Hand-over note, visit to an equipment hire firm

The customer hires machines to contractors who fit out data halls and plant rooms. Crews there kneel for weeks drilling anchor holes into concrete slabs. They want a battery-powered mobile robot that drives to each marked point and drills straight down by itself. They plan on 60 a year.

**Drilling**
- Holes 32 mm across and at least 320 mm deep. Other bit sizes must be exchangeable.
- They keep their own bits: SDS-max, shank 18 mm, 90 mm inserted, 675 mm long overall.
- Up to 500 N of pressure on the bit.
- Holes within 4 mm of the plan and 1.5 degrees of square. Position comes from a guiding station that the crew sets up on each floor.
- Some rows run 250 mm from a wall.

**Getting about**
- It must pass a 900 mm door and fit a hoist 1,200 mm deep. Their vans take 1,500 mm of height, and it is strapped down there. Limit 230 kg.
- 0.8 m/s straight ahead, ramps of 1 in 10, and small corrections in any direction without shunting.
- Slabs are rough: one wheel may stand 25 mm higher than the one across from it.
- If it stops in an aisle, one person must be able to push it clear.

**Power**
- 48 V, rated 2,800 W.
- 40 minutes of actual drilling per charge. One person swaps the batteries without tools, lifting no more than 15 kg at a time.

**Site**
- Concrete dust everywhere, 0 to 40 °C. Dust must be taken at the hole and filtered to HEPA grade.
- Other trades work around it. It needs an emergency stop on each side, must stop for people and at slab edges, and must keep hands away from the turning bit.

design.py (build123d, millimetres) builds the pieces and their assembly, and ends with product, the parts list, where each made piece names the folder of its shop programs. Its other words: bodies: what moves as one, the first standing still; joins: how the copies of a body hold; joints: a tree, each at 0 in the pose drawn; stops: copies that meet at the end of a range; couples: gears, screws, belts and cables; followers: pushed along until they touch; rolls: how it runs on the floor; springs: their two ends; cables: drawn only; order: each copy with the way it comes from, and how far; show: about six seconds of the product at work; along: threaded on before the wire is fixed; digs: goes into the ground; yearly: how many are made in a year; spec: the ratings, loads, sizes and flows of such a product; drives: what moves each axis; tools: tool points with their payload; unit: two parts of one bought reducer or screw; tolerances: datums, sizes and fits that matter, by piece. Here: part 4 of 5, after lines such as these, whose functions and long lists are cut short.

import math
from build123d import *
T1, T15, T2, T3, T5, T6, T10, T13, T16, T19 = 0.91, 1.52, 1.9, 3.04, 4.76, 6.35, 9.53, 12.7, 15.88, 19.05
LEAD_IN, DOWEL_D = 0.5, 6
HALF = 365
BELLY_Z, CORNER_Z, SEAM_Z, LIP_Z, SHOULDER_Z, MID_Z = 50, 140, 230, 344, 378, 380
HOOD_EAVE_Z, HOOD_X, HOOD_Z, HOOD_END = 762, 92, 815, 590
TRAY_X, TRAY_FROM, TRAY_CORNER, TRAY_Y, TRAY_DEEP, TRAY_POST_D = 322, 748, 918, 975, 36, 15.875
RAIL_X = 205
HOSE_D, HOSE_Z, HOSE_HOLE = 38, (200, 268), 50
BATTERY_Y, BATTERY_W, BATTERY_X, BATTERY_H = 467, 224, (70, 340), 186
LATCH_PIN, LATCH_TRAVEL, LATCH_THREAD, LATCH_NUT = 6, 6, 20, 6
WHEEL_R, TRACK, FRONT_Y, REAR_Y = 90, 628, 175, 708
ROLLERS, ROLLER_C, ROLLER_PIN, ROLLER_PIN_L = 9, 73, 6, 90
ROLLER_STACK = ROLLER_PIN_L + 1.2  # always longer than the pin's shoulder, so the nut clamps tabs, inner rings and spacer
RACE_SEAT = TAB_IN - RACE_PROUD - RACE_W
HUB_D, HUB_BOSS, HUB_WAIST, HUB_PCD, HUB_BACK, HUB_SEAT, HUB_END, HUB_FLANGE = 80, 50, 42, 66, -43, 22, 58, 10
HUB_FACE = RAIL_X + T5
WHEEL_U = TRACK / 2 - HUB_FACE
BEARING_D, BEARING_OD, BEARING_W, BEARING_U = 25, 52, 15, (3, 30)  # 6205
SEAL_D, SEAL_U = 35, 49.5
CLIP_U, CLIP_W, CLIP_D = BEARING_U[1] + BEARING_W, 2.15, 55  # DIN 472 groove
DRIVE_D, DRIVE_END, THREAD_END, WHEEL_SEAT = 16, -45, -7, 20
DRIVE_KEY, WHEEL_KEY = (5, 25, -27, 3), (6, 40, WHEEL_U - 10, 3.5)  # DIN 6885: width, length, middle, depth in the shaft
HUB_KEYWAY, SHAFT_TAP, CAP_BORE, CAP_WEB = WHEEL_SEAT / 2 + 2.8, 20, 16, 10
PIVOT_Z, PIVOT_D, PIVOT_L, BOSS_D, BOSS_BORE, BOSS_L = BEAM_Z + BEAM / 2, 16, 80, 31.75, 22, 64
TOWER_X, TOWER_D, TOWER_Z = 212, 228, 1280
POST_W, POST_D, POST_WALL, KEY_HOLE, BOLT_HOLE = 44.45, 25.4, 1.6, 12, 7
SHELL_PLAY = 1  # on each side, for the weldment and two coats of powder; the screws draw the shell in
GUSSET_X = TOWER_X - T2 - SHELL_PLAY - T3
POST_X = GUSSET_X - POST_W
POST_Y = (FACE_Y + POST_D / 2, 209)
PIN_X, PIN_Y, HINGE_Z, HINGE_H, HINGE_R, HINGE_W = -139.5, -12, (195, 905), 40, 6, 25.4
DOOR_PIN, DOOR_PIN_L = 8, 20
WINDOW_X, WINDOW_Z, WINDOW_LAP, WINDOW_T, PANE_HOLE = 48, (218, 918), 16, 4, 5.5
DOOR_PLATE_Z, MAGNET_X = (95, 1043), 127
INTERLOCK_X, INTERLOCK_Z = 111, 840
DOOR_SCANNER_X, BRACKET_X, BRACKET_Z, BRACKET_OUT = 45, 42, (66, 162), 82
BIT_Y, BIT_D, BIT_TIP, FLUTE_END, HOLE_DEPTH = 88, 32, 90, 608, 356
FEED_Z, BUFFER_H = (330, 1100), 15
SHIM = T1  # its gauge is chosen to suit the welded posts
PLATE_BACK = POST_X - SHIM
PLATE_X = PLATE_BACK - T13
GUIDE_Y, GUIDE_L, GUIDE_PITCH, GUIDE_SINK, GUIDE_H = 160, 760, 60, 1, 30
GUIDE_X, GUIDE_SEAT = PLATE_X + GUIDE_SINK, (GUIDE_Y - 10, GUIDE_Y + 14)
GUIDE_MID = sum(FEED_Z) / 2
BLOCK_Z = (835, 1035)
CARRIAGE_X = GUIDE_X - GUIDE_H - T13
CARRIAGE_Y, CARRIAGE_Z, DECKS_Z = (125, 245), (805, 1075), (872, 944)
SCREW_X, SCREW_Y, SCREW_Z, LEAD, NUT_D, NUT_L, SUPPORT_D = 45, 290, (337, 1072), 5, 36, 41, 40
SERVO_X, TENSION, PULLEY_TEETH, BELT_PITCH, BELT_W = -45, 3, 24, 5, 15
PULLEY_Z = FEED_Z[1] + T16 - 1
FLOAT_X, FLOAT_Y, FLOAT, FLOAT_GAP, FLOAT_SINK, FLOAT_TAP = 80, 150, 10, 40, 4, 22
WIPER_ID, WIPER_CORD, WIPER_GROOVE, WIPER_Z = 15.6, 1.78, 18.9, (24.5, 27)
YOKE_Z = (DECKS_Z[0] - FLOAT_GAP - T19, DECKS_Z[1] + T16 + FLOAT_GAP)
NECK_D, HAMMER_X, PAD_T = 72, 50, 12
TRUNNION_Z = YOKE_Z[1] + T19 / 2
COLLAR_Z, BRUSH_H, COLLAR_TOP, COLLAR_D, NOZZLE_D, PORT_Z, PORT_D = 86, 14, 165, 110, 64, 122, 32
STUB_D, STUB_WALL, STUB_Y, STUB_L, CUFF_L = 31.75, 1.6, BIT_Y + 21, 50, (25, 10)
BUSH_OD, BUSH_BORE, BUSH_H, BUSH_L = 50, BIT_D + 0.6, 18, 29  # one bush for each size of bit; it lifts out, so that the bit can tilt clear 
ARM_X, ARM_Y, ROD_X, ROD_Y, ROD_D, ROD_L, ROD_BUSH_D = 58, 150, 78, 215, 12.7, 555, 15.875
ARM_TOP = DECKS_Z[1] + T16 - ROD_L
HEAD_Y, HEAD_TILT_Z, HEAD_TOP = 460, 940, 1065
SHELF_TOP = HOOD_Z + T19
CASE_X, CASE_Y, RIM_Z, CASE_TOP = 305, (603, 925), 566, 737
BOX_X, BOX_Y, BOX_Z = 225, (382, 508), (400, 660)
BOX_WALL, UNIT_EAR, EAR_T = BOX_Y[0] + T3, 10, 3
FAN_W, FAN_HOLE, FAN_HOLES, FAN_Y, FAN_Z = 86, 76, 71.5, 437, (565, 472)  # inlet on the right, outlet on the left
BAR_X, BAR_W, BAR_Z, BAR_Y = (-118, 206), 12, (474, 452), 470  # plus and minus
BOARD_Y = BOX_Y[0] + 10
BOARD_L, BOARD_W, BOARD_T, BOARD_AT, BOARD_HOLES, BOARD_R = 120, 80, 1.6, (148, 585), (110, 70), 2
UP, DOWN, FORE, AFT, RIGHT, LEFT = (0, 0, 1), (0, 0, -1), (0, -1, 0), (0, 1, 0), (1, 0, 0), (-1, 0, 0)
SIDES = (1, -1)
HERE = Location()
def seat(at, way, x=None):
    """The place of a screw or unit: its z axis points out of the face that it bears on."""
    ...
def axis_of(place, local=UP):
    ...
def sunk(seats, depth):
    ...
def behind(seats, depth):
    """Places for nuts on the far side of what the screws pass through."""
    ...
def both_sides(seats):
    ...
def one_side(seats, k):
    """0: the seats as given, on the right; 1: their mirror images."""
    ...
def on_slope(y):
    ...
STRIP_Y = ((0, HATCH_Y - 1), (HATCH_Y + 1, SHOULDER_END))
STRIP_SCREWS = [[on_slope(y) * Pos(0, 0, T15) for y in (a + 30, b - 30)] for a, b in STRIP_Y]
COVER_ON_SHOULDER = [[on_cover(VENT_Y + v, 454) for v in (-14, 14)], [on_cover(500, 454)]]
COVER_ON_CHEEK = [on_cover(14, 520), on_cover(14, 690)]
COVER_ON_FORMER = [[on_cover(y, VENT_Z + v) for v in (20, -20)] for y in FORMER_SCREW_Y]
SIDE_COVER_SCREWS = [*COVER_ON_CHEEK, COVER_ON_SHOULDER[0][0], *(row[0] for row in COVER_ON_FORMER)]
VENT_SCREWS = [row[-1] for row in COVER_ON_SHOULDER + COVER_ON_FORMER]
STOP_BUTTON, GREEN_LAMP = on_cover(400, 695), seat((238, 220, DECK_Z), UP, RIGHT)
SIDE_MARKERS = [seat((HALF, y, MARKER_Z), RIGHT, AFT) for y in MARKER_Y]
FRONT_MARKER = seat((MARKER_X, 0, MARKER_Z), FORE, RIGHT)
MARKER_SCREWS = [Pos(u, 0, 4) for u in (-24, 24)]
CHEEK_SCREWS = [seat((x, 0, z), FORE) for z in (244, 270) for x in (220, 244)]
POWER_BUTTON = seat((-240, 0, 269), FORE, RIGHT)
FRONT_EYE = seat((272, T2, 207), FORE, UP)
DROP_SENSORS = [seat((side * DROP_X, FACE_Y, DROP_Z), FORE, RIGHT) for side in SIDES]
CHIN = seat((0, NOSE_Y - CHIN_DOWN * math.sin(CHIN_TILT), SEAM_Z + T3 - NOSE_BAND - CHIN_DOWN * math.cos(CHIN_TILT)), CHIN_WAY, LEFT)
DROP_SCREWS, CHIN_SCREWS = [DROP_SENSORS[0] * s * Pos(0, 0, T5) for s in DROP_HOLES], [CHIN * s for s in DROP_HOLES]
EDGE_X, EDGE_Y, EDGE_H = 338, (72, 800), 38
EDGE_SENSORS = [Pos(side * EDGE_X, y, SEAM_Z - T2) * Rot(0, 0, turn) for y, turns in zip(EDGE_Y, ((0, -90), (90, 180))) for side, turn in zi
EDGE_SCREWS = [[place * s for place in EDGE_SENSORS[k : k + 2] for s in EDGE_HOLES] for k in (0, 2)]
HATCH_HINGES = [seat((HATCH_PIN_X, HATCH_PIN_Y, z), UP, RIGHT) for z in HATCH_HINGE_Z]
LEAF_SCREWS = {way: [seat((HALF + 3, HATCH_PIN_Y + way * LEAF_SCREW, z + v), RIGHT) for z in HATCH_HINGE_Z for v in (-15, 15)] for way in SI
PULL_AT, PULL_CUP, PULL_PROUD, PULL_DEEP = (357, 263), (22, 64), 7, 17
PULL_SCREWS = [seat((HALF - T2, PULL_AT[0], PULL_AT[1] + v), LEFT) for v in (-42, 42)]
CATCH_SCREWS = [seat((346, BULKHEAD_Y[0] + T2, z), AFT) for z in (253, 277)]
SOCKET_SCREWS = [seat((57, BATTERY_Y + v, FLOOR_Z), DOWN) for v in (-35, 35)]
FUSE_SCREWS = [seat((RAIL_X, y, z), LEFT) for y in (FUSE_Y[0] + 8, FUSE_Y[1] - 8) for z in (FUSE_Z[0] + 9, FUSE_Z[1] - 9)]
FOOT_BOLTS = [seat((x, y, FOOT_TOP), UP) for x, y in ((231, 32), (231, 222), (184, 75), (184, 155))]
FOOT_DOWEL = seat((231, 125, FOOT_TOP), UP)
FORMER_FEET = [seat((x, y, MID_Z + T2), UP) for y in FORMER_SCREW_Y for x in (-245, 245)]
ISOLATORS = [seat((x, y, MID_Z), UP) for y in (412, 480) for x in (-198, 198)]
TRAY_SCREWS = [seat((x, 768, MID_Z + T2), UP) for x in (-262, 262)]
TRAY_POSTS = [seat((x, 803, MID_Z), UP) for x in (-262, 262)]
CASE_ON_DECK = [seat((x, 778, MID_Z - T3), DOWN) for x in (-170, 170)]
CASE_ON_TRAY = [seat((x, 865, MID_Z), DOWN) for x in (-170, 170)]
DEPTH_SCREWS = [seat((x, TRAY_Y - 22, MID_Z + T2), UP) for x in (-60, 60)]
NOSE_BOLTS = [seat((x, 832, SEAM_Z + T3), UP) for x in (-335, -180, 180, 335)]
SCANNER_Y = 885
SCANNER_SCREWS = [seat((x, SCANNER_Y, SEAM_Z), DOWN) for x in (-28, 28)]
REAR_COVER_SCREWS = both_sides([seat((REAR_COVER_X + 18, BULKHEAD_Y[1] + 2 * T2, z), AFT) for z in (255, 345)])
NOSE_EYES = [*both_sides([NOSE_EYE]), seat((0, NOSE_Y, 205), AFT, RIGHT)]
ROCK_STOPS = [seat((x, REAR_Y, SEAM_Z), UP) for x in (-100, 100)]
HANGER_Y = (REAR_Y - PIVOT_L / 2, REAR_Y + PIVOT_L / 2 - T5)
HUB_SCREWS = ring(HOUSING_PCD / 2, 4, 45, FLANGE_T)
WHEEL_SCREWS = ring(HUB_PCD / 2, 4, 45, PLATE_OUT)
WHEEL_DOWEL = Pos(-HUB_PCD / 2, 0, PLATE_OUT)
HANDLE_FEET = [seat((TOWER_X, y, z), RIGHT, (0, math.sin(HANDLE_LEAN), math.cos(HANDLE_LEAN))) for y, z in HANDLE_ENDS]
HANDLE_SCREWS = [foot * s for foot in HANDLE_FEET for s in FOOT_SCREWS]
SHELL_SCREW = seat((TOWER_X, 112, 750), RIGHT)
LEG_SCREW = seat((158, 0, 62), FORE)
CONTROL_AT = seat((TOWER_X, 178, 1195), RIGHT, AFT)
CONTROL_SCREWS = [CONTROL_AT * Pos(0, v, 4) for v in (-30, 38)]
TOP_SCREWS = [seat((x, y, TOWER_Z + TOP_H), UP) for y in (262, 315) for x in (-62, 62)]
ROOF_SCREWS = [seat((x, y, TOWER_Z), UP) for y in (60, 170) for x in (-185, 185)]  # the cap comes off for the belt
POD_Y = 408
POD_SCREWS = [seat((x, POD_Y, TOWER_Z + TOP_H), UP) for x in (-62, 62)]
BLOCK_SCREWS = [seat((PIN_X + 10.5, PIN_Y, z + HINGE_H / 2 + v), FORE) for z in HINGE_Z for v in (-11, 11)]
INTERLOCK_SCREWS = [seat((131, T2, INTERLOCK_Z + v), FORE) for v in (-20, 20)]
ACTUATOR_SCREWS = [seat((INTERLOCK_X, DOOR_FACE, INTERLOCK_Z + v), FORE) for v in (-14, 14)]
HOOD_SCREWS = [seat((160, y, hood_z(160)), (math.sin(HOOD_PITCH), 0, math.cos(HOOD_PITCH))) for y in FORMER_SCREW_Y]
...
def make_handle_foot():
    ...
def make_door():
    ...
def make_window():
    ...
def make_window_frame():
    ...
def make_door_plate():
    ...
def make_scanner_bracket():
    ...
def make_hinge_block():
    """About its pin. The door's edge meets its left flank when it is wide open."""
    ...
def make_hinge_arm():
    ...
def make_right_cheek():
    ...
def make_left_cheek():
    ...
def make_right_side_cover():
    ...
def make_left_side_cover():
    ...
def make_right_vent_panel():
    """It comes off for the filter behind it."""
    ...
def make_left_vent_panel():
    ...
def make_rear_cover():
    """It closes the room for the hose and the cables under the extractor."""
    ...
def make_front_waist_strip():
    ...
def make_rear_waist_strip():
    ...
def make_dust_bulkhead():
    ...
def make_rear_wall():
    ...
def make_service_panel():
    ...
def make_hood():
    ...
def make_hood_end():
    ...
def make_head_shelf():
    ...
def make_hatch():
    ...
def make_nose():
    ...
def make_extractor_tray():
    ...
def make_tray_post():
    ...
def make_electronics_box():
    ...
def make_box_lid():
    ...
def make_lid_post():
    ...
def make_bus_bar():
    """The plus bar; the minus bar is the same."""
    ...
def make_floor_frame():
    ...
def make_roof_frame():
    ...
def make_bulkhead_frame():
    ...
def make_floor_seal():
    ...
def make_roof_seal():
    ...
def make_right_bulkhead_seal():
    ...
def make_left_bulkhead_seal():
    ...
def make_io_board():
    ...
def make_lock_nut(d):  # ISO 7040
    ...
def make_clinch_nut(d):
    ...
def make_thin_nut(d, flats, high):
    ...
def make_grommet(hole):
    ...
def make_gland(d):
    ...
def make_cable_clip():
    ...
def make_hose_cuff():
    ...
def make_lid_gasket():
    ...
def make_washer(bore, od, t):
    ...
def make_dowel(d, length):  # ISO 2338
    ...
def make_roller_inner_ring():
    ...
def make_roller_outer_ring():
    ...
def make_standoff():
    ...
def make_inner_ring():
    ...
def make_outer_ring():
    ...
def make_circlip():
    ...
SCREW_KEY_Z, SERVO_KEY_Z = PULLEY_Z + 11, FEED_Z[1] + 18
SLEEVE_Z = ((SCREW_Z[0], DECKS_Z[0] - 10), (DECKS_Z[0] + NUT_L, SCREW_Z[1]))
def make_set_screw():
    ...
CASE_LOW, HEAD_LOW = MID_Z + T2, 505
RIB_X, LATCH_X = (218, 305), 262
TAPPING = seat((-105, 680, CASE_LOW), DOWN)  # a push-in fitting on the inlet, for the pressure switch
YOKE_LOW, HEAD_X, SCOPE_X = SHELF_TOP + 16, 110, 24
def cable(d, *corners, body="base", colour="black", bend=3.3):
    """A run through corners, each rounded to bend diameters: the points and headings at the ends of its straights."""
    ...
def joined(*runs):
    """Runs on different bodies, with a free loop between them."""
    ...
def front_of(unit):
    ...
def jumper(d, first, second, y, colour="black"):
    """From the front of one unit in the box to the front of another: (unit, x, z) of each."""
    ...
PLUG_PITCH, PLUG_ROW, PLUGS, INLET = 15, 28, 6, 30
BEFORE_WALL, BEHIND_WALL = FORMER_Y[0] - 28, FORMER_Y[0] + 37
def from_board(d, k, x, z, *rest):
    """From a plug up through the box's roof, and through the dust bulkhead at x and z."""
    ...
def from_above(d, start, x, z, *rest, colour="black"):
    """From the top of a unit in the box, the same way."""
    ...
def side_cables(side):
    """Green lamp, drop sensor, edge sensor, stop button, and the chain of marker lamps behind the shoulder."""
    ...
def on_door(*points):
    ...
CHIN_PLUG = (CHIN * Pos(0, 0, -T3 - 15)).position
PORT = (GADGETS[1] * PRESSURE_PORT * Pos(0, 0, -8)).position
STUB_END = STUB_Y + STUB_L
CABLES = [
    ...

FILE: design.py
    # 24 V and network inside the box
    jumper(5, ("Converter", -150, 480), ("Computer", -150, 598), 502),
    jumper(6, ("Converter", -170, 478), ("Safety controller", 36, 590), 504),
    jumper(5, ("Computer", -60, 598), ("Router", -20, 598), 492),
    jumper(5, ("Computer", -75, 603), ("Safety controller", 42, 603), 497),
    cable(5, (54, front_of("Safety controller"), 600), (54, 492, 600), (BOARD_AT[0] - INLET, 492, BOARD_AT[1]), (BOARD_AT[0] - INLET, BOARD_Y + BOARD_T, BOARD_AT[1])),
    cable(3, (68, front_of("Safety controller"), 600), (68, 484, 600), (200, 484, 600), (210, FAN_Y + 20, FAN_Z[0] + 20), (BOX_X + 12, FAN_Y + 20, FAN_Z[0] + 20)),
    # CAN, one line: computer, feed drive, the four wheel drives, load switch, I/O board
    jumper(4, ("Computer", -160, 598), ("Servo drive", -190, 590), 490, "violet"),
    jumper(4, ("Servo drive", -186, 580), ("Servo drive", -70, 498), 486, "violet"),
    *[jumper(4, ("Servo drive", x + 6, 498), ("Servo drive", x + 36, 498), 477, "violet") for x in ON_BARS[:3]],
    jumper(4, ("Servo drive", 70, 498), ("Load switch", 186, 488), 482, "violet"),
    cable(4, (204, front_of("Load switch"), 488), (204, 478, 488), (BOARD_AT[0] + INLET, 478, BOARD_AT[1]), (BOARD_AT[0] + INLET, BOARD_Y + BOARD_T, BOARD_AT[1]), colour="violet"),
    # Stop circuit: a lead to each contactor's coil; 24 V, safe torque off and brake release from drive to drive
    jumper(4, ("Safety controller", 60, 590), ("Contactor", 112, 486), 494, "yellow"),
    jumper(4, ("Safety controller", 68, 590), ("Contactor", 142, 486), 488, "yellow"),
    jumper(5, ("Safety controller", 48, 590), ("Servo drive", 72, 518), 498, "yellow"),
    *[jumper(5, ("Servo drive", x + 4, 518), ("Servo drive", x + 38, 518), 480, "yellow") for x in ON_BARS[:3]],
    jumper(5, ("Servo drive", -72, 518), ("Servo drive", -200, 602), 484, "yellow"),
    # Scanners, door switch, thumb switch, the head's motors, and the chain of edge and drop sensors at the nose
    cable(6, (74.5, 457, 572), (96, 457, 572), (96, 457, 348), (95, 795, 348), (20, 800, 253), (20, SCANNER_Y - 36, 253)),
    joined(from_above(6, (34, 412), -156, 707, (-200, 290, 690), (-282, 270, 470), (-226, 135, 278), (-128, 135, 278), (-128, 118, 215), (-98, 36, 185), (-98, 14, 180)),
           cable(6, *on_door((-60, 4, 155), (-60, -44, 155), (-40, -64, 92), (DOOR_SCANNER_X - 40, -64, 92)), body="door")),
    from_above(4, (52, 425), 130, 684, (222, 290, 668), (222, 70, 668), (135, 60, 690), (131, 15, 720), (131, 15, INTERLOCK_Z - 30)),
    from_above(4, (61, 412), 144, 684, (218, 280, 690), (218, 173, 690), (190, 173, 720), (190, 175, 1192), (TOWER_X, 175, 1192)),
    cable(4, (52, 464, 630), (52, 464, 700), (6, HEAD_Y, 770), (6, HEAD_Y, SHELF_TOP - 12)),
    cable(4, (74.5, 464, 582), (88.5, 464, 582), (88.5, 464, 364), (-96, 550, 345), (-96, 784, 345), (-230, 784, 246), (-300, 784, 246), (-EDGE_X, EDGE_Y[1], 246), (-EDGE_X, EDGE_Y[1], SEAM_Z - T2)),
    cable(4, (16 - EDGE_X, EDGE_Y[1] + 8, 196), (-290, EDGE_Y[1] + 8, 196), (-240, EDGE_Y[1] + 8, 180), (-60, CHIN_PLUG.Y, CHIN_PLUG.Z), (-19, CHIN_PLUG.Y, CHIN_PLUG.Z)),
    cable(4, (EDGE_X - 16, EDGE_Y[1] + 8, 196), (290, EDGE_Y[1] + 8, 196), (240, EDGE_Y[1] + 8, 180), (60, CHIN_PLUG.Y, CHIN_PLUG.Z), (19, CHIN_PLUG.Y, CHIN_PLUG.Z)),
    # Lamps and switches
    *side_cables(1),
    *side_cables(-1),
    from_board(4, 0, 154, 708, (145, 240, 712), (145, 217, 760), (145, 217, 1025), (133, 209, 1050), (133, 209, LIMIT_Z[1] - 11)),
    from_board(4, 1, 158, 684, (175, 260, 684), (175, 260, LIMIT_Z[0]), (135, 245, LIMIT_Z[0]), (135, 214, LIMIT_Z[0])),
    from_board(4, 2, 172, 708, (214, 280, 700), (214, 178, 700), (190, 178, 725), (190, 178, 1198), (TOWER_X, 178, 1198)),
    from_board(4, 0, -176, 708, (-228, 290, 630), (-228, 68, 500), (-PLATE_X, 68, 500)),
    from_board(4, 1, -190, 708, (-262, 290, 560), (-243, 90, 269), (-243, 40, 269)),
    joined(from_board(4, 2, -204, 708, (-270, 280, 480), (-220, 125, 285), (-135, 125, 285), (-135, 112, 215), (-105, 30, 185), (-105, 12, 178)),
           cable(4, *on_door(*[(-80, -9, DOOR_PLATE_Z[0] + v) for v in (38, 30)]), body="door")),
    # The power button's second contact switches the converter
    cable(4, (-172.5, 430, 505), (-172.5, 430, 684), (-172, BEHIND_WALL, 684), (-172, BEFORE_WALL, 684), (-254, 290, 560), (-237, 90, 269), (-237, 40, 269)),
    # The aerial's coaxial lead
    from_above(3, (-10, 412), 170, 684, (222, 280, 695), (222, 183, 695), (190, 183, 722), (190, 183, 1192), (TOWER_X, 181, 1192)),
    # Cameras and optics
    cable(6, (-128, 457, 570), (-128, 457, 352), (-100.5, 520, 352), (-100.5, 790, 352), (-30, 880, 362), (-30, TRAY_Y - 36, 362)),
    cable(7, (-60, 455, 630), (-60, 455, 690), (-3, HEAD_Y, 770), (-3, HEAD_Y, SHELF_TOP - 12)),
    cable(5, (-78, 455, 630), (-78, 455, 780), (0, 500, 780), (0, HOOD_END + T2, 780)),
    cable(6, (-132, 412, 630), (-132, 412, 688), (-132, 316, 688), (-100, 322, 715), (0, 328, 745), (0, 328, 1230), (0, 312, 1262), (0, 312, 1298), (0, POD_Y - 41, 1298)),
    from_above(5, (-146, 425), -146, 684, (-218, 290, 640), (-218, 68, 379), (-190, 68, 285), (-PLATE_X, 68, 285)),
    from_above(5, (-160, 425), -160, 684, (-214, 280, 690), (-214, 68, 682), (-PLATE_X, 68, 682)),
    # Sensing tube from the extractor's inlet to the pressure switch
    cable(6, tuple(PORT), (-250, PORT.Y, PORT.Z), (-316, 300, SIDE_WAY[1]), (-316, 385, SIDE_WAY[1]), (-105, 540, 344), (-105, TAPPING.position.Y, 344), (-105, TAPPING.position.Y, CASE_LOW + 12), colour="blue"),
    # Antistatic stretch hose from the collar to the extractor
    joined(cable(HOSE_D, (0, STUB_END, PORT_Z), (0, STUB_END + CUFF_L[1], PORT_Z), body="collar", colour="grey"), cable(HOSE_D, (0, 330, 197), (0, 700, 295), (0, 700, CASE_LOW + 30))),
]


# ======================================================================== Where each copy stands, and in what order they go together
PLACES, BODIES, JOINS = {}, {"base": []}, []


class Bench:
    """A sub-assembly. Places and directions are given in its frame."""

    def __init__(self, name, frame=HERE, body="base"):
        self.name, self.frame, self.body, self.steps = name, frame, body, []

    def copy(self, piece, place=HERE, body=None):
        PLACES.setdefault(piece, []).append(self.frame * place)
        name = f"{piece}-{len(PLACES[piece])}"
        BODIES.setdefault(body or self.body, []).append(name)
        return name

    def step(self, names, way=UP, travel=60, **words):
        if self.steps and not {"path", "in_place"} & set(words):
            words |= {"from": axis_of(self.frame, way), "travel": travel}
        self.steps.append({"put": names, **words})
        return names

    def put(self, piece, place=HERE, way=UP, travel=60, body=None, **words):
        return self.step([self.copy(piece, place, body)], way, travel, **words)[0]

    def unit(self, pieces, place=HERE, way=UP, travel=60):
        """The parts of one bought unit: a name, or (name, body), or (name, body, place within the unit)."""
        parts = [(p, None, HERE) if isinstance(p, str) else (*p, HERE)[:3] for p in pieces]
        return self.step([self.copy(piece, place * within, body) for piece, body, within in parts], way, travel)

    def pair(self, piece, left, way=RIGHT, travel=60, right=HERE):
        return [self.put(piece, right, way, travel), self.put(piece, left, (-way[0], *way[1:]), travel)]

    def each(self, piece, seats, travel=20, body=None, **words):
        """Copies that come along their own axes."""
        names, ways = [self.copy(piece, s, body) for s in seats], [tuple(round(v, 6) for v in axis_of(s)) for s in seats]
        for way in dict.fromkeys(ways):
            self.step([n for n, w in zip(names, ways) if w == way], way, travel, **words)
        return names

    def screws(self, kind, d, length, seats, body=None, travel=None, **words):
        FASTENERS[f"{kind} screw M{d}x{length}"] = {"bought": f"{SCREW_KINDS[kind]} M{d}x{length}", "finish": "stainless steel" if kind == "Button" else "zinc steel"}
        return self.each(f"{kind} screw M{d}x{length}", seats, travel or length + 3, body, **words)

    def clinch(self, sheet, d, seats, depth):
        """Self-clinching nuts behind a sheet. The join "press" stands for their flowing it into their undercut"""
        join("press", (sheet, self.each(f"Clinch nut M{d}", behind(seats, depth), 8)))

    def nutted(self, piece, place, way, travel, *nuts):
        """A sheet that gets its nuts, each set as (size, seats, depth), before it is fitted."""
        aside = Bench(f"{piece.lower()} {len(PLACES.get(piece, [])) + 1}", self.frame, self.body)
        sheet = aside.put(piece, place)
        for row in nuts:
            aside.clinch(sheet, *row)
        self.fit(aside, way, travel)
        return sheet

    def gland(self, d, seats, **words):
        self.each(f"Gland M{d}", seats, 12, **words)
        self.each(f"Gland nut M{d}", behind(seats, T2), 12)

    def fit(self, other, way=UP, travel=60, **words):
        self.steps.append({"group": other.name, "steps": other.steps})
        self.steps.append({"put": ["@" + other.name], **(words or {"from": axis_of(self.frame, way), "travel": travel})})


# Every screw that has no lock nut is set with medium thread-locker.
SCREW_KINDS, FASTENERS = {"Cap": "ISO4762", "Button": "ISO7380"}, {}


def join(how, *pairs):
    """Each pair is two copies, two lists of as many, or one copy and a list."""
    for a, b in pairs:
        a, b = ([x] if isinstance(x, str) else x for x in (a, b))
        JOINS.extend([a[k % len(a)], b[k % len(b)], how] for k in range(max(len(a), len(b))))


def shifted(x):
    """The left place of a piece whose middle lies at x; the next two turn it over about its middle at y or z."""
    return Pos(-2 * x, 0, 0)


def about_y(y):
    return Pos(0, 2 * y, 0) * Rot(0, 0, 180)


def about_z(z):
    return Pos(0, 0, 2 * z) * Rot(0, 180, 0)


OVER, OUTWARD = Rot(180, 0, 0), (RIGHT, LEFT)
WHEELS, ROLLER_JOINTS = {}, []


def hinge(name, on, place, **words):
    return {"name": name, "type": "hinge", "on": on, "moves": name, "at": [round(v, 3) for v in place.position], "axis": axis_of(place), **words}


def fit_wheel(bench, name, side, y, inward, wall):
    """Hub unit, gearmotor and wheel at one corner, on a plate of that thickness."""
    out, hand = (side, 0, 0), side * inward[1]
    at, body = (side * HUB_FACE, y, WHEEL_R), f"{name} wheel"
    frame = seat(at, out, DOWN)
    hub = Bench(f"{name} hub", frame, bench.body)
    housing = hub.put("Hub housing")
    for k, u in enumerate(BEARING_U):
        outer, inner = hub.unit(["Bearing outer ring", ("Bearing inner ring", body)], Pos(0, 0, u), UP, 60)
        if k == 0:
            hub.put("Outer spacer")
            hub.put("Inner spacer", body=body)
    clip = hub.put("Circlip", Pos(0, 0, CLIP_U + 0.05))
    seal = hub.put("Shaft seal", Pos(0, 0, SEAL_U))
    shaft = hub.put("Wheel shaft", HERE, UP, 110, body)
    hub.put("Bearing nut", Pos(0, 0, BEARING_U[0]), DOWN, 55, body)
    for piece, (width, length, middle, depth), d in (("Drive key", DRIVE_KEY, DRIVE_D), ("Wheel key", WHEEL_KEY, WHEEL_SEAT)):
        hub.put(piece, seat((d / 2 - depth, 0, middle), RIGHT, UP), RIGHT, 10, body)
    join("snap", (clip, housing))
    join("press", (seal, housing))
    bench.fit(hub, out, 220)
    motor = seat(at, out, inward) * Pos(0, 0, -wall)
    case, output = bench.unit(["Gearmotor", ("Gearmotor output", body, motor.inverse() * frame * Pos(0, 0, -wall))], motor, (-side, 0, 0), 45)
    bench.screws("Cap", 6, 25, [frame * s for s in HUB_SCREWS])

    wheel = Bench(body, frame * Pos(0, 0, WHEEL_U), body)
    centre = wheel.put("Wheel hub")
    for turn in (HERE, OVER):
        join("press", (centre, wheel.each("Dowel 6x12", sunk([turn * WHEEL_DOWEL], 12))))
        wheel.put("Right hand plate" if hand > 0 else "Left hand plate", turn, axis_of(turn))
        wheel.screws("Button", 5, 12, [turn * s for s in WHEEL_SCREWS])
    treads = []
    for k, place in enumerate(roller_places(hand), 1):
        roller = f"{name} roller {k}"
        barrel = Bench(roller, wheel.frame * place, roller)
        core, tread = barrel.put("Roller core"), barrel.put("Roller tread", travel=ROLLER_PIN_L)
        for turn in (OVER, HERE):
            if turn is HERE:
                barrel.put("Roller spacer", travel=ROLLER_PIN_L, body=body)
            race, _ = barrel.unit(["Roller outer ring", ("Roller inner ring", body)], turn * Pos(0, 0, RACE_SEAT), axis_of(turn), 12)
            join("press", (core, race))
        wheel.fit(barrel, axis_of(place, RIGHT), 40)
        wheel.each("Roller pin", [place * Pos(0, 0, ROLLER_STACK / 2)], ROLLER_PIN_L + 15)
        wheel.each("Lock nut M5", behind([place], ROLLER_STACK / 2), 12)
        join("overmould", (tread, core))
        ROLLER_JOINTS.append(hinge(roller, body, wheel.frame * place))
        treads.append(tread)
    bench.fit(wheel, out, 110)
    bench.put("Hub cap", wheel.frame, out, 40, body)
    bench.screws("Cap", 8, 25, [wheel.frame * Pos(0, 0, HUB_SEAT + CAP_WEB)], body)
    WHEELS[body] = {"joint": hinge(body, bench.body, seat(tuple(wheel.frame.position), LEFT)), "by": [case, output], "treads": treads}

def weld_base(robot):
    floor = robot.put("Battery floor")
    rails = robot.pair("Side rail", shifted(RAIL_X + T5 / 2), DOWN, 110)
    front, rear = robot.put("Front bulkhead", travel=190), robot.nutted("Rear bulkhead", HERE, UP, 190, (4, REAR_COVER_SCREWS, 2 * T2))
    plates = [robot.put(f"{side} front plate", way=FORE) for side in ("Right", "Left")]
    seats = robot.pair("Tower seat", about_z(SEAM_Z - T10 / 2), UP)
    fenders = [robot.nutted("Front fender", place, UP, 60, (4, EDGE_SCREWS[0][2 * k :][:2], 4 + T2)) for k, place in enumerate((HERE, about_z(SEAM_Z - T2 / 2)))]
    trays = robot.pair("Battery tray", about_y(BATTERY_Y), RIGHT, 300)
    mid_deck = robot.nutted("Mid deck", HERE, UP, 60, (5, FORMER_FEET, T2 + T3), (6, ISOLATORS + sunk(TRAY_SCREWS, T2), T3))
    rear_deck = robot.nutted("Rear deck", HERE, AFT, 220, (4, EDGE_SCREWS[1], 4 + T2))
    hangers = [robot.put("Axle hanger", Pos(0, y, 0), DOWN, 190) for y in HANGER_Y]
    skirts = [robot.nutted("Skirt", place, OUTWARD[k], 60, (4, one_side(LEAF_SCREWS[1], k), 3 + T3)) for k, place in enumerate((HERE, shifted(HALF - T3 / 2)))]
    noses, tails = [], []
    for n, (end, shoulders, markers) in enumerate((("front", noses, SIDE_MARKERS[:1]), ("rear", tails, SIDE_MARKERS[1:]))):
        seats_out = sunk(STRIP_SCREWS[n], T15) + sunk(COVER_ON_SHOULDER[n], T2) + sunk([m * s for m in markers for s in MARKER_SCREWS], 4)
        shoulders += [robot.nutted(f"{side} {end} shoulder", HERE, OUTWARD[k], 100, (4, one_side(seats_out, k), T2)) for k, side in enumerate(("Right", "Left"))]
    join("weld", (floor, rails + trays + [front, rear]), (rails, front), (rails, rear), (rails, plates), (rails, seats), (seats, plates), (fenders, seats), (fenders, plates),
         (fenders, front), (mid_deck, [front, rear]), (rear_deck, rails + hangers + [rear]), (hangers, rails), (hangers[::-1], rails), (skirts, plates), (skirts, fenders),
         (skirts, rear_deck), (skirts, rear), (noses, skirts), (tails, skirts), (tails, front), (tails, rear))


def fit_axle(robot):
    axle = Bench("rocking axle", body="axle")
    pivot = seat((0, REAR_Y, PIVOT_Z), AFT, RIGHT)
    beam = axle.put("Axle beam", Pos(0, REAR_Y, PIVOT_Z))
    boss = axle.put("Axle boss", pivot, AFT, 70)
    ends = axle.each("Axle end", both_sides([seat((HUB_FACE, REAR_Y, WHEEL_R), RIGHT, AFT)]))
    faces = [pivot * turn * Pos(0, 0, BOSS_L / 2) for turn in (HERE, OVER)]
    join("weld", (beam, ends + [boss]))
    join("press", (boss, axle.each("Pivot bush", faces)))
    for name, side in (("rear right", 1), ("rear left", -1)):
        fit_wheel(axle, name, side, REAR_Y, FORE, T6)
    robot.each("Rock stop", behind(ROCK_STOPS, T2), 190)
    robot.screws("Button", 8, 8, ROCK_STOPS)
    robot.fit(axle, DOWN, 200)
    robot.each("Pivot pin", [pivot * Pos(0, 0, PIVOT_L / 2)], 100)
    robot.each("Lock nut M12", behind([pivot], PIVOT_L / 2), 20)


def build_feed():
    feed = Bench("feed", body="carriage")
    deck_places = [Pos(0, 0, z) for z in DECKS_Z]
    decks, faces = [], (OVER, Pos(0, 0, T16))
    for place, outer, inner in zip(deck_places, faces, faces[::-1]):
        decks.append(deck := Bench(f"carriage deck {len(decks) + 1}", place, "carriage"))
        plate, floats = deck.put("Carriage deck"), [s * outer for s in FLOAT_RODS]
        join("press", (plate, deck.each("Float bush", floats) + deck.each("Rod bush", [s * inner for s in COLLAR_RODS])))
        deck.each("Float wiper", sunk(floats, -sum(WIPER_Z) / 2), 10)
    feed.fit(decks[0])
    for side, place, way in (("right", HERE, RIGHT), ("left", shifted(CARRIAGE_X + T13 / 2), LEFT)):
        runner = Bench(f"{side} runner", body="carriage")
        plate = runner.put("Carriage side", place)
        join("press", (plate, runner.each("Dowel 6x20", behind(one_side(DECK_DOWELS[0] + DECK_DOWELS[1], way == LEFT), 0), 22)))
        for z in BLOCK_Z:
            runner.put("Guide block", seat((way[0] * GUIDE_X, GUIDE_Y, z), (-way[0], 0, 0), UP), way, 30)
        runner.screws("Cap", 5, 18, one_side(CARRIAGE_SCREWS, way == LEFT))
        feed.fit(runner, way)
        if way == RIGHT:
            feed.fit(decks[1], LEFT, 20)
    feed.screws("Cap", 6, 25, both_sides(DECK_SCREWS[0] + DECK_SCREWS[1]))
    for rod in FLOAT_RODS:
        feed.put("Oil felt", Pos(0, 0, DECKS_Z[0] + T16) * rod, FORE, 50)
    nut = Pos(SCREW_X, SCREW_Y, DECKS_Z[0])
    feed.unit([("Ball screw", "screw"), ("Ball nut", None, Pos(0, 0, DECKS_Z[0]))], Pos(SCREW_X, SCREW_Y, 0), DOWN, 340)
    feed.screws("Cap", 6, 25, behind([nut * s for s in NUT_SCREWS], 10))
    for piece, (z, _), way, travel in zip(("Lower screw cover", "Upper screw cover"), SLEEVE_Z, (DOWN, UP), (545, 235)):
        feed.put(piece, Pos(SCREW_X, SCREW_Y, z), way, travel)

    cradle = Bench("cradle", body="cradle")
    yoke = cradle.put("Neck yoke")
    cradle.each("Float rod", [Pos(0, 0, YOKE_Z[0] + T19 - FLOAT_SINK) * s for s in FLOAT_RODS], 10)
    cradle.screws("Cap", 8, 30, behind([Pos(0, 0, YOKE_Z[0]) * s for s in FLOAT_RODS], 0))
    cradle.each("Thrust spring", [Pos(0, 0, YOKE_Z[0] + T19) * s for s in FLOAT_RODS], FLOAT_L)
    feed.fit(cradle, DOWN, 200)
    feed.each("Lifting spring", [Pos(0, 0, DECKS_Z[1] + T16) * s for s in FLOAT_RODS], 50, "cradle")
    spindle = Pos(0, BIT_Y, 0)
    hammer = feed.unit([("Hammer", "cradle"), ("Hammer handle", "cradle"), ("Hammer dial", "cradle", seat((0, -45, 1075), FORE, RIGHT)), ("Hammer chuck", "spindle")], spindle, FORE, 170)
    cap = feed.put("Neck cap", way=FORE, body="cradle")
    feed.screws("Cap", 6, 30, CAP_SCREWS, "cradle")
    feed.put("Upper yoke", body="cradle", path=[[0, 0, FLOAT_SINK + 2], [0, -160, 0]])
    feed.screws("Cap", 8, 30, [Pos(0, 0, YOKE_Z[1] + T19) * s for s in FLOAT_RODS], "cradle")
    for place in both_sides([seat((HAMMER_X, BIT_Y, TRUNNION_Z), RIGHT)]):
        feed.put("Trunnion pad", place, UP, 150, "cradle")
    feed.screws("Cap", 8, 45, both_sides([TRUNNION]), "cradle")
    join("clamp", (hammer[0], [cap, yoke]))
    join("snap", (feed.put("Bit", spindle, DOWN, 100, "spindle"), hammer[3]))  # the chuck's locking balls hold it

    collar = Bench("collar", body="collar")
    body = collar.put("Dust collar", spindle)
    stub = collar.put("Hose stub", seat((0, STUB_Y, PORT_Z), AFT), AFT)
    join("glue", (body, [stub, collar.put("Brush ring", spindle * Pos(0, 0, COLLAR_Z), DOWN)]))
    join("press", (stub, collar.put("Hose cuff", seat((0, STUB_END - CUFF_L[0], PORT_Z), AFT), AFT)))
    collar.put("Collar arm")
    collar.screws("Cap", 5, 12, COLLAR_SCREWS)
    collar.step([collar.copy("Collar rail", SLIDE), collar.copy("Collar block", SLIDE_BLOCK, "base")], AFT, 100)
    collar.screws("Button", 6, 12, SLIDE_SCREWS)
    collar.put("Guide bush", spindle * Pos(0, 0, COLLAR_TOP - BUSH_H))
    collar.each("Large washer M6", [BUSH_KEEPER])
    collar.screws("Cap", 6, 16, sunk([BUSH_KEEPER], -1.6))
    feet = [Pos(0, 0, ARM_TOP) * s for s in COLLAR_RODS]
    collar.each("Collar rod", feet)
    collar.screws("Cap", 6, 16, behind(feet, T3))
    collar.each("Collar spring", feet, ROD_L)
    feed.fit(collar, DOWN, 880)
    feed.each("Large washer M6", sunk(feet, -ROD_L), 10, "collar")
    feed.screws("Cap", 6, 16, sunk(feet, -ROD_L - 1.6), "collar")

    for side, k in (("Right", 0), ("Left", 1)):
        guide = Bench(f"{side.lower()} guide")
        guide.put(f"{side} rail plate")
        guide.each("Guide rail", one_side([seat((GUIDE_X, GUIDE_Y, GUIDE_MID), LEFT, UP)], k))
        guide.screws("Cap", 5, 20, one_side(GUIDE_SCREWS, k))
        if k:
            for piece, place in zip(("Hole camera", "Pressure switch", "Bit camera"), GADGETS):
                guide.each(piece, [place])
                guide.screws("Cap", 4, 16, [place * s for s in GADGET_SCREWS])
        else:
            guide.each("Limit switch", LIMIT_SWITCHES)
            guide.screws("Cap", 4, 12, [switch * s for switch in LIMIT_SWITCHES for s in LIMIT_SCREWS])
        feed.fit(guide, DOWN, 320)
    feed.put("Cable clip", CABLE_CLIP, AFT, 70)
    feed.screws("Cap", 5, 10, [CABLE_CLIP * CLIP_SCREW], travel=45)
    for end, (side, kind, turn, flange, way, travel) in enumerate((("Lower", "Floating", OVER, 7, DOWN, 280), ("Upper", "Fixed", HERE, 13, UP, 270))):
        cross = Bench(f"{side.lower()} cross member")
        cross.put(f"{side} cross plate")
        support = Pos(SCREW_X, SCREW_Y, FEED_Z[end]) * turn
        cross.unit([f"{kind} support", (f"{kind} support rings", "screw")], support, axis_of(turn, DOWN), 20)
        cross.screws("Cap", 5, 16 + 4 * end, behind([support * s for s in SUPPORT_SCREWS], flange))
        cross.each("Feed buffer", both_sides(BUFFERS[end : end + 1]))
        if not end:
            cross.put("Collar bridge", way=DOWN)
            cross.each("Collar buffer", COLLAR_BUFFERS)
            cross.screws("Cap", 6, 20, BRIDGE_SCREWS)
        else:
            servo = Pos(SERVO_X, SCREW_Y, FEED_Z[1])
            cross.unit(["Feed servo", ("Servo shaft", "servo rotor")], servo, DOWN, 45)
            cross.screws("Cap", 5, 25, sunk([servo * s for s in SERVO_SCREWS], -T16))
        feed.fit(cross, way, travel)
        feed.screws("Cap", 6, 20 + 10 * end, both_sides(CROSS_SCREWS[end]), "base")
    feed.screws("Cap", 5, 18, SLIDE_BLOCK_SCREWS, "base")  # tightened with the bit in its bush
    for piece, x, d, key, key_z, body in (("Screw", SCREW_X, 12, 4, SCREW_KEY_Z, "screw"), ("Servo", SERVO_X, 14, 5, SERVO_KEY_Z, "servo rotor")):
        feed.put(f"{piece} key", seat((x + d / 2 - key / 2 - 0.5, SCREW_Y, key_z), RIGHT, UP), RIGHT, 10, body)
        feed.put(f"{piece} pulley", Pos(x, SCREW_Y, PULLEY_Z), UP, 35, body)
        feed.each("Set screw M5x6", [seat((x, SCREW_Y + d / 2 + 6, PULLEY_Z + 4), AFT)], 12, body)
    feed.put("Belt", Pos((SCREW_X + SERVO_X) / 2, SCREW_Y, PULLEY_Z + 18), body="base", in_place="wound")  # endless: it is slipped over the flanges with the servo unbolted
    return feed


def build_tower():
    tower = Bench("tower")
    top = tower.put("Tower ring")
    posts = [tower.put("Tower post", Pos(side * (POST_X + POST_W / 2), y, 0) * Rot(0, 0, 90 - 90 * side), DOWN) for y in POST_Y for side in SIDES]
    feet = tower.pair("Tower foot", about_z(SEAM_Z + T10 / 2), DOWN)
    small = ([SHELL_SCREW, *sunk(CONTROL_SCREWS, 4)], one_side([SHELL_SCREW], 1))
    gussets = [tower.nutted("Tower gusset", place, OUTWARD[k], 60, (5, one_side(HANDLE_SCREWS, k), T5 + T2 + SHELL_PLAY + T3), (4, small[k], T2 + SHELL_PLAY + T3))
               for k, place in enumerate((HERE, shifted(GUSSET_X + T3 / 2)))]
    jambs = tower.pair("Door jamb", about_y(T2 + T5 / 2), FORE)
    ledges = [tower.put(f"{side} feed ledge", way=way, travel=30) for side, way in (("Right", LEFT), ("Left", RIGHT))]
    join("press", (ledges, tower.each("Dowel 6x20", sunk(both_sides([FEED_DOWEL]), 12))))
    join("weld", (top, posts), (feet, posts), (gussets, posts), (ledges, posts), (jambs, posts[:2]), (jambs, feet))
    tower.put("Door switch", way=AFT, travel=20)
    tower.screws("Button", 4, 12, INTERLOCK_SCREWS)
    tower.fit(build_feed(), path=[[0, 0, 10], [0, 240, 0]])
    for place in (HERE, shifted(PLATE_BACK + SHIM / 2)):
        tower.put("Shim", place, AFT, 230)
    tower.screws("Cap", 6, 12, both_sides(PLATE_BOLTS), travel=70)
    return tower


def seal_entry(bench, name, wall, frame, place=HERE):
    screws = entry_screws(name)
    bench.clinch(wall, 4, screws, ENTRIES[name][3])
    path = {"path": [[0, 0, 2], [0, 130, 0]]} if name == "Floor" else {}
    bench.put(f"{name} seal", way=axis_of(screws[0]), **path)
    bench.put(frame, place, axis_of(screws[0]), **path)
    bench.screws("Button", 4, 12, sunk(screws, -SEAL_T - T3))


def build_box():
    box = Bench("electronics box")
    case = box.put("Electronics box")
    box.clinch(case, 4, sunk(UNIT_SCREWS, EAR_T), T3)
    join("press", (case, box.each("Standoff", BOARD_POSTS, 15)))
    for name in ("Floor", "Roof"):
        seal_entry(box, name, case, f"{name} frame")
    for piece, place in zip(("Filter fan", "Outlet filter"), FANS):
        box.each(piece, [place])
    box.screws("Button", 4, 10, FAN_SCREWS)
    for name, (*_, places) in BOX_UNITS.items():
        box.each(name, [seat((x, BOX_WALL, z), AFT, LEFT) for x, z in places], 130)
    box.screws("Cap", 4, 8, UNIT_SCREWS)
    box.each("IO board", [seat((BOARD_AT[0], BOARD_Y, BOARD_AT[1]), AFT, LEFT)], 125)
    box.screws("Button", 3, 6, sunk(BOARD_POSTS, BOX_Y[0] - BOARD_Y - BOARD_T))
    for z in BAR_Z:
        box.put("Bus bar", Pos(0, 0, z - BAR_Z[0]), AFT)
    box.screws("Cap", 4, 8, BAR_SCREWS)
    box.each("Lid post", LID_POSTS, 130)
    box.screws("Button", 4, 10, behind(LID_POSTS, T3))
    return box


def panel_unit(bench, pieces, place):
    bench.unit(pieces, place, axis_of(place), 50)
    bench.put("Panel nut", place, axis_of(place, DOWN), 45)


def build_door():
    door = Bench("door", DOOR_SWUNG, "door")
    door.put("Door")
    door.put("Window", way=AFT)
    door.nutted("Window frame", HERE, AFT, 60, (4, PANE_SCREWS, 2 * T2 + WINDOW_T))
    door.screws("Button", 4, 10, PANE_SCREWS)
    door.put("Door actuator", way=AFT)
    door.screws("Button", 4, 8, ACTUATOR_SCREWS)
    for z in HINGE_Z:
        door.put("Hinge arm", Pos(PIN_X, PIN_Y, z + HINGE_H), AFT)
    door.screws("Button", 5, 12, ARM_SCREWS)
    for plate in DOOR_PLATES:
        door.put("Door plate", plate, AFT)
        for side in SIDES:
            door.put("Door magnet", plate * Pos(side * MAGNET_X, 0), AFT)
        door.screws("Button", 4, 12, [plate * s for s in MAGNET_SCREWS])
    door.put("Work light", DOOR_PLATES[0], AFT)
    door.screws("Button", 4, 12, [DOOR_PLATES[0] * s for s in LIGHT_SCREWS])
    door.put("Door pull", DOOR_PULL, FORE)
    door.screws("Button", 4, 8, DOOR_PULL_SCREWS)
    door.each("Grommet", [DOOR_WAY])
    door.nutted("Scanner bracket", HERE, FORE, 60, (5, BRACKET_SCREWS, T2 + T3))
    door.screws("Button", 5, 8, BRACKET_SCREWS)
    door.put("Scanner", DOOR_SCANNER, FORE, 90)
    door.screws("Cap", 5, 10, DOOR_SCANNER_SCREWS)
    return door

def build_robot():
    robot = Bench("robot")
    weld_base(robot)
    robot.each("Grommet", FRONT_WAYS + REAR_WAYS + both_sides([FENDER_WAY, POWER_WAY]))
    robot.each("Hose grommet", HOSE_WAYS)
    robot.gland(25, both_sides(WHEEL_GLANDS), path=[[0, 0, 60], [HALF + 60, 0, 0]])
    for side, place in zip(("right", "left"), both_sides([BATTERY_LATCH])):
        latch = Bench(f"{side} latch")
        latch.unit(["Latch body", ("Latch pin", f"{side} latch")], place * Pos(0, 0, LATCH_NUT + 1))
        latch.put("Thin nut M12", place, AFT, 25)
        robot.fit(latch, FORE, 25)
        robot.each("Thin nut M12", behind([place], T2), 22)
    for side, place in zip(SIDES, (HERE, about_y(BATTERY_Y))):
        robot.put("Battery socket", place, path=[[0, 0, 6], [side * HALF, 0, 0]])
    robot.screws("Cap", 5, 10, both_sides(SOCKET_SCREWS))
    robot.pair("Hatch catch", about_z(265), FORE, 20)
    robot.screws("Button", 4, 8, both_sides(CATCH_SCREWS))
    robot.put("Main fuse", way=RIGHT, travel=160)
    robot.screws("Button", 5, 12, FUSE_SCREWS)
    robot.each("Edge sensor", EDGE_SENSORS, path=[[0, 0, -200]])
    robot.screws("Cap", 4, 8, EDGE_SCREWS[0] + EDGE_SCREWS[1], travel=200)
    for place in DROP_SENSORS:
        robot.put("Drop sensor", place, DOWN)
    robot.screws("Button", 5, 12, both_sides(DROP_SCREWS))
    robot.each("Eye bolt", both_sides([FRONT_EYE]))
    robot.each("Lock nut M8", behind(both_sides([FRONT_EYE]), T5), 15)
    for name, side in (("front right", 1), ("front left", -1)):
        fit_wheel(robot, name, side, FRONT_Y, AFT, T5)
    fit_axle(robot)

    join("press", (robot.each("Dowel", sunk(both_sides([FOOT_DOWEL]), T10 + 8)), ["Tower seat-1", "Tower seat-2"]))
    robot.fit(build_tower(), UP, 450)
    for side, bolts in zip(SIDES, (FOOT_BOLTS, one_side(FOOT_BOLTS, 1))):
        robot.screws("Cap", 10, 20, bolts, path=[[0, 0, 270], [side * 220, 0, 0]])

    robot.each("Isolator", ISOLATORS)
    robot.fit(build_box(), UP, 90)
    robot.screws("Cap", 6, 8, sunk(ISOLATORS, MID_Z - BOX_Z[0] - T3))
    for k, (piece, place) in enumerate((("Dust bulkhead", HERE), ("Rear wall", Rot(0, 0, 180)))):
        wall = Bench(piece.lower())
        sheet = wall.put(piece, place)
        wall.clinch(sheet, 4, both_sides([*COVER_ON_FORMER[k], HOOD_SCREWS[k]]) + SERVICE_SCREWS * k, 2 * T2)
        if k == 0:
            for side, place in (("Right", HERE), ("Left", shifted(sum(FORMER_ENTRY[0]) / 2))):
                seal_entry(wall, f"{side} bulkhead", sheet, "Bulkhead frame", place)
            wall.gland(20, [HAMMER_GLAND])
        else:
            wall.each("Grommet", [WALL_WAY])
        robot.fit(wall, UP, 450)
    robot.screws("Cap", 5, 8, FORMER_FEET)
    lid = Bench("box lid")
    join("glue", (lid.put("Box lid"), lid.put("Lid gasket", way=FORE)))
    robot.fit(lid, AFT, 120)
    robot.screws("Button", 4, 8, LID_SCREWS)
    robot.put("Service panel", way=AFT)
    robot.screws("Button", 4, 6, SERVICE_SCREWS)

    cover = Bench("rear cover")
    cover.put("Rear cover")
    cover.each("Grommet", REAR_COVER_WAYS)
    robot.fit(cover, AFT, 260)
    robot.screws("Button", 4, 6, REAR_COVER_SCREWS)

    nose = Bench("nose")
    nose.put("Nose")
    nose.each("Eye bolt", NOSE_EYES)
    nose.each("Lock nut M8", behind(NOSE_EYES, T3), 15)
    nose.put("Scanner", Pos(0, SCANNER_Y, SEAM_Z + T3))
    nose.screws("Cap", 5, 10, SCANNER_SCREWS)
    nose.put("Drop sensor", CHIN * Pos(0, 0, -T3), FORE)
    nose.screws("Button", 5, 10, CHIN_SCREWS)
    robot.fit(nose, AFT)
    robot.screws("Button", 8, 16, NOSE_BOLTS)
    robot.each("Lock nut M8", behind(NOSE_BOLTS, T3 + T2), 15)
    robot.each("Tray post", TRAY_POSTS)
    robot.screws("Cap", 6, 16, behind(TRAY_POSTS, MID_Z - SEAM_Z + T2))
    tray = Bench("tray")
    tray.put("Extractor tray")
    tray.put("Depth camera", way=DOWN)
    tray.screws("Button", 4, 10, DEPTH_SCREWS)
    robot.fit(tray)
    robot.screws("Button", 6, 10, TRAY_SCREWS)
    robot.screws("Button", 6, 16, sunk(TRAY_POSTS, -T2))
    latches = [("Extractor latch", None, Pos(side * LATCH_X, CASE_Y[1] + 22, 0)) for side in SIDES]
    robot.unit(["Extractor", "Extractor tank", "Extractor door", "Extractor handle", *latches], HERE, UP, 440)
    robot.screws("Cap", 6, 16, CASE_ON_DECK, travel=70)
    robot.screws("Cap", 6, 12, CASE_ON_TRAY, travel=70)

    shell = Bench("tower shell")
    join("weld", (shell.put("Tower shell"), [shell.put("Tower back", way=AFT), shell.put("Opening trim", way=FORE)]))
    robot.fit(shell, UP, 1250)
    robot.screws("Button", 4, 10, both_sides([SHELL_SCREW]))
    robot.screws("Button", 4, 8, both_sides([LEG_SCREW]))
    cap = Bench("tower cap")
    cap.put("Tower cap")
    cap.each("Grommet", [CAP_WAY])
    robot.fit(cap)
    robot.screws("Button", 4, 6, ROOF_SCREWS)
    for k, feet in enumerate((HANDLE_FEET, both_sides(HANDLE_FEET)[:1:-1])):
        handle = Bench(f"handle {k + 1}")
        out = axis_of(feet[0])
        join("weld", (handle.put("Handle", feet[0]), [handle.put("Handle foot", foot, axis_of(foot, DOWN), 10) for foot in feet]))
        robot.fit(handle, out)
    robot.screws("Button", 5, 16, both_sides(HANDLE_SCREWS))
    robot.unit(["Hand control", "Thumb button"], CONTROL_AT, AFT, 200)
    robot.screws("Cap", 4, 12, CONTROL_SCREWS)

    hood = Bench("hood")
    join("weld", (hood.put("Hood"), hood.put("Hood end", way=AFT)))
    hood.put("Rear camera", way=AFT)
    hood.screws("Button", 4, 10, CAMERA_SCREWS)
    hood.put("Head shelf")
    hood.unit([("Head base", None, Pos(0, 0, SHELF_TOP)), ("Head yoke", "head pan", Pos(0, 0, YOKE_LOW)), ("Head scope", "head tilt", Pos(0, 0, HEAD_TILT_Z))], Pos(0, HEAD_Y, 0))
    hood.screws("Cap", 5, 30, HEAD_SCREWS)
    robot.fit(hood, UP, 560)
    robot.screws("Button", 4, 6, both_sides(HOOD_SCREWS))
    top = Bench("top unit")
    top.put("Top plate")
    top.put("Top sensor", way=DOWN)
    top.screws("Button", 5, 40, POD_SCREWS)
    robot.fit(top)
    robot.screws("Button", 5, 40, TOP_SCREWS)

    cheek, cheek_nuts = Bench("left cheek"), sunk(COVER_ON_CHEEK, T2) + sunk([FRONT_MARKER * s for s in MARKER_SCREWS], 4)
    cheek.clinch(cheek.put("Left cheek"), 4, one_side(cheek_nuts, 1), T2)
    panel_unit(cheek, ["Power button"], POWER_BUTTON)
    robot.fit(cheek, FORE)
    robot.nutted("Right cheek", HERE, FORE, 60, (4, cheek_nuts, T2))
    robot.screws("Button", 5, 10, CHEEK_SCREWS + one_side(CHEEK_SCREWS[:2], 1))
    for k, side in enumerate(("Right", "Left")):
        cover = Bench(f"{side.lower()} cover")
        cover.put(f"{side} side cover")
        button, lamp = (both_sides([place])[k] for place in (STOP_BUTTON, GREEN_LAMP))
        panel_unit(cover, ["Stop button", "Stop head"], button)
        cover.put("Stop contacts", button, axis_of(button, DOWN), 20)
        panel_unit(cover, ["Green lamp"], lamp)
        robot.fit(cover, (SIDES[k], 0, 0), 160)
        robot.put(f"{side} vent panel", way=OUTWARD[k])
    robot.screws("Button", 4, 6, both_sides(SIDE_COVER_SCREWS + VENT_SCREWS))
    for piece, span, screws in zip(("Front waist strip", "Rear waist strip"), STRIP_Y, STRIP_SCREWS):
        robot.each(piece, both_sides([on_slope(sum(span) / 2) * Pos(0, 0, T15)]))
        robot.screws("Button", 4, 6, both_sides(screws))
    markers = both_sides([FRONT_MARKER, *SIDE_MARKERS])
    robot.each("Marker lamp", markers)
    robot.screws("Cap", 4, 8, [m * s for m in markers for s in MARKER_SCREWS])

    for z in HINGE_Z:
        robot.put("Hinge block", Pos(PIN_X, PIN_Y, z), FORE)
    robot.screws("Cap", 5, 20, BLOCK_SCREWS)
    robot.fit(build_door(), axis_of(DOOR_SWUNG, RIGHT), 60)
    robot.each("Door pin", [Pos(PIN_X, PIN_Y, z + HINGE_H + DOOR_PIN_L) for z in HINGE_Z], 33)
    for k, side in enumerate(("right", "left")):
        out, one = OUTWARD[k], lambda seats: one_side(seats, k)
        robot.put("Battery", (HERE, about_y(BATTERY_Y))[k], out, 300, f"{side} battery", aside={f"Latch pin-{k + 1}": [0, -LATCH_TRAVEL, 0]})
        hatch = Bench(f"{side} hatch", body=f"{side} hatch")
        sheet = hatch.put("Hatch", (HERE, shifted(HALF - T2 / 2))[k])
        hatch.clinch(sheet, 4, one(LEAF_SCREWS[-1]), 3 + T2)
        hatch.put("Hatch pull", (HERE, about_z(PULL_AT[1]))[k], out)
        hatch.screws("Button", 4, 6, one(PULL_SCREWS))
        for place in HATCH_HINGES:
            hatch.unit(["Hinge leaf", ("Hinge pin leaf", "base")], (place, about_z(place.position.Z) * place)[k], out)
        hatch.screws("Button", 4, 8, one(LEAF_SCREWS[-1]))
        robot.fit(hatch, out)
        robot.screws("Button", 4, 8, one(LEAF_SCREWS[1]))
    return robot.steps


ORDER = build_robot()


def copies(name, piece):
    return [place * piece for place in PLACES[name]]


if __name__ == "__main__":
    assembly = Compound(children=[
        *copies("Side rail", make_side_rail()),  # Side rail
        *copies("Axle hanger", make_axle_hanger()),  # Axle hanger
        *copies("Axle end", make_axle_end()),  # Axle end
        *copies("Right hand plate", make_right_hand_plate()),  # Right hand plate
        *copies("Left hand plate", make_left_hand_plate()),  # Left hand plate
        *copies("Right front plate", make_right_front_plate()),  # Right front plate
        *copies("Left front plate", make_left_front_plate()),  # Left front plate
        *copies("Tower seat", make_tower_seat()),  # Tower seat
        *copies("Front fender", make_front_fender()),  # Front fender
        *copies("Front bulkhead", make_front_bulkhead()),  # Front bulkhead
        *copies("Rear bulkhead", make_rear_bulkhead()),  # Rear bulkhead
        *copies("Battery floor", make_battery_floor()),  # Battery floor
        *copies("Battery tray", make_battery_tray()),  # Battery tray
        *copies("Mid deck", make_mid_deck()),  # Mid deck
        *copies("Rear deck", make_rear_deck()),  # Rear deck
        *copies("Skirt", make_skirt()),  # Skirt
        *copies("Right front shoulder", make_right_front_shoulder()),  # Right front shoulder
        *copies("Left front shoulder", make_left_front_shoulder()),  # Left front shoulder
        *copies("Right rear shoulder", make_right_rear_shoulder()),  # Right rear shoulder
        *copies("Left rear shoulder", make_left_rear_shoulder()),  # Left rear shoulder
        *copies("Axle beam", make_axle_beam()),  # Axle beam
        *copies("Axle boss", make_axle_boss()),  # Axle boss
        *copies("Tower foot", make_tower_foot()),  # Tower foot
        *copies("Tower post", make_tower_post()),  # Tower post
        *copies("Door jamb", make_door_jamb()),  # Door jamb
        *copies("Tower gusset", make_tower_gusset()),  # Tower gusset
        *copies("Tower ring", make_tower_ring()),  # Tower ring
        *copies("Right feed ledge", make_right_feed_ledge()),  # Right feed ledge
        *copies("Left feed ledge", make_left_feed_ledge()),  # Left feed ledge
        *copies("Handle", make_handle()),  # Handle
        *copies("Handle foot", make_handle_foot()),  # Handle foot
        *copies("Hatch", make_hatch()),  # Hatch
        *copies("Nose", make_nose()),  # Nose
        *copies("Window frame", make_window_frame()),  # Window frame
        *copies("Extractor tray", make_extractor_tray()),  # Extractor tray
        *copies("Hinge block", make_hinge_block()),  # Hinge block
        *copies("Hinge arm", make_hinge_arm()),  # Hinge arm
        *copies("Tray post", make_tray_post()),  # Tray post
        *copies("Tower shell", make_tower_shell()),  # Tower shell
        *copies("Tower back", make_tower_back()),  # Tower back
        *copies("Tower cap", make_tower_cap()),  # Tower cap
        *copies("Opening trim", make_opening_trim()),  # Opening trim
        *copies("Door", make_door()),  # Door
        *copies("Right cheek", make_right_cheek()),  # Right cheek
        *copies("Left cheek", make_left_cheek()),  # Left cheek
        *copies("Right side cover", make_right_side_cover()),  # Right side cover
        *copies("Left side cover", make_left_side_cover()),  # Left side cover
        *copies("Right vent panel", make_right_vent_panel()),  # Right vent panel
        *copies("Left vent panel", make_left_vent_panel()),  # Left vent panel
        *copies("Rear cover", make_rear_cover()),  # Rear cover
        *copies("Dust bulkhead", make_dust_bulkhead()),  # Dust bulkhead
        *copies("Rear wall", make_rear_wall()),  # Rear wall
        *copies("Service panel", make_service_panel()),  # Service panel
        *copies("Hood", make_hood()),  # Hood
        *copies("Hood end", make_hood_end()),  # Hood end
        *copies("Collar arm", make_collar_arm()),  # Collar arm
        *copies("Door plate", make_door_plate()),  # Door plate
        *copies("Scanner bracket", make_scanner_bracket()),  # Scanner bracket
        *copies("Front waist strip", make_front_waist_strip()),  # Front waist strip
        *copies("Rear waist strip", make_rear_waist_strip()),  # Rear waist strip
        *copies("Electronics box", make_electronics_box()),  # Electronics box
        *copies("Box lid", make_box_lid()),  # Box lid
        *copies("Lid post", make_lid_post()),  # Lid post
        *copies("Bus bar", make_bus_bar()),  # Bus bar
        *copies("Floor frame", make_floor_frame()),  # Floor frame
        *copies("Roof frame", make_roof_frame()),  # Roof frame
        *copies("Bulkhead frame", make_bulkhead_frame()),  # Bulkhead frame
        *copies("Hub housing", make_hub_housing()),  # Hub housing
        *copies("Wheel hub", make_wheel_hub()),  # Wheel hub
        *copies("Right rail plate", make_right_rail_plate()),  # Right rail plate
        *copies("Left rail plate", make_left_rail_plate()),  # Left rail plate
        *copies("Lower cross plate", make_lower_cross_plate()),  # Lower cross plate
        *copies("Upper cross plate", make_upper_cross_plate()),  # Upper cross plate
        *copies("Carriage side", make_carriage_side()),  # Carriage side
        *copies("Carriage deck", make_carriage_deck()),  # Carriage deck
        *copies("Neck yoke", make_neck_yoke()),  # Neck yoke
        *copies("Neck cap", make_neck_cap()),  # Neck cap
        *copies("Upper yoke", make_upper_yoke()),  # Upper yoke
        *copies("Trunnion pad", make_trunnion_pad()),  # Trunnion pad
        *copies("Dust collar", make_dust_collar()),  # Dust collar
        *copies("Collar bridge", make_collar_bridge()),  # Collar bridge
        *copies("Head shelf", make_head_shelf()),  # Head shelf
        *copies("Top plate", make_top_plate()),  # Top plate
        *copies("Outer spacer", make_outer_spacer()),  # Outer spacer
        *copies("Inner spacer", make_inner_spacer()),  # Inner spacer
        *copies("Hub cap", make_hub_cap()),  # Hub cap
        *copies("Hose stub", make_hose_stub()),  # Hose stub
        *copies("Wheel shaft", make_wheel_shaft()),  # Wheel shaft
        *copies("Float rod", make_float_rod()),  # Float rod
        *copies("Guide bush", make_guide_bush()),  # Guide bush
        *copies("Collar rod", make_collar_rod()),  # Collar rod
        *copies("Roller core", make_roller_core()),  # Roller core
        *copies("Roller spacer", make_roller_spacer()),  # Roller spacer
        *copies("Float bush", make_float_bush()),  # Float bush
        *copies("Lifting spring", make_lifting_spring()),  # Lifting spring
        *copies("Thrust spring", make_thrust_spring()),  # Thrust spring
        *copies("Collar spring", make_collar_spring()),  # Collar spring
        *copies("Roller tread", make_roller_tread()),  # Roller tread
        *copies("Floor seal", make_floor_seal()),  # Floor seal
        *copies("Roof seal", make_roof_seal()),  # Roof seal
        *copies("Right bulkhead seal", make_right_bulkhead_seal()),  # Right bulkhead seal
        *copies("Left bulkhead seal", make_left_bulkhead_seal()),  # Left bulkhead seal
        *copies("Window", make_window()),  # Window
        *copies("IO board", make_io_board()),  # IO board
        *copies("Bearing outer ring", make_outer_ring()),  # Bearing outer ring
        *copies("Bearing inner ring", make_inner_ring()),  # Bearing inner ring
        *copies("Roller outer ring", make_roller_outer_ring()),  # Roller outer ring
        *copies("Roller inner ring", make_roller_inner_ring()),  # Roller inner ring
        *copies("Lock nut M5", make_lock_nut(5)),  # Lock nut M5
        *copies("Lock nut M8", make_lock_nut(8)),  # Lock nut M8
        *copies("Lock nut M12", make_lock_nut(12)),  # Lock nut M12
        *copies("Thin nut M12", make_thin_nut(12, 18, LATCH_NUT)),  # Thin nut M12
        *copies("Clinch nut M4", make_clinch_nut(4)),  # Clinch nut M4
        *copies("Clinch nut M5", make_clinch_nut(5)),  # Clinch nut M5
        *copies("Clinch nut M6", make_clinch_nut(6)),  # Clinch nut M6
        *copies("Standoff", make_standoff()),  # Standoff
        *copies("Dowel", make_dowel(8, 16)),  # Dowel
        *copies("Dowel 6x12", make_dowel(DOWEL_D, 12)),  # Dowel 6x12
        *copies("Dowel 6x20", make_dowel(DOWEL_D, 20)),  # Dowel 6x20
        *copies("Set screw M5x6", make_set_screw()),  # Set screw M5x6
        *copies("Large washer M6", make_washer(6.4, 18, 1.6)),  # Large washer M6
        *copies("Circlip", make_circlip()),  # Circlip
        *copies("Grommet", make_grommet(WAY_D)),  # Grommet
        *copies("Hose grommet", make_grommet(HOSE_HOLE)),  # Hose grommet
        *copies("Hose cuff", make_hose_cuff()),  # Hose cuff
        *copies("Lid gasket", make_lid_gasket()),  # Lid gasket
        *copies("Gland M25", make_gland(25)),  # Gland M25
        *copies("Gland M20", make_gland(20)),  # Gland M20
        *copies("Gland nut M25", make_thin_nut(25, 32, 6)),  # Gland nut M25
        *copies("Gland nut M20", make_thin_nut(20, 26, 6)),  # Gland nut M20
        *copies("Cable clip", make_cable_clip()),  # Cable clip
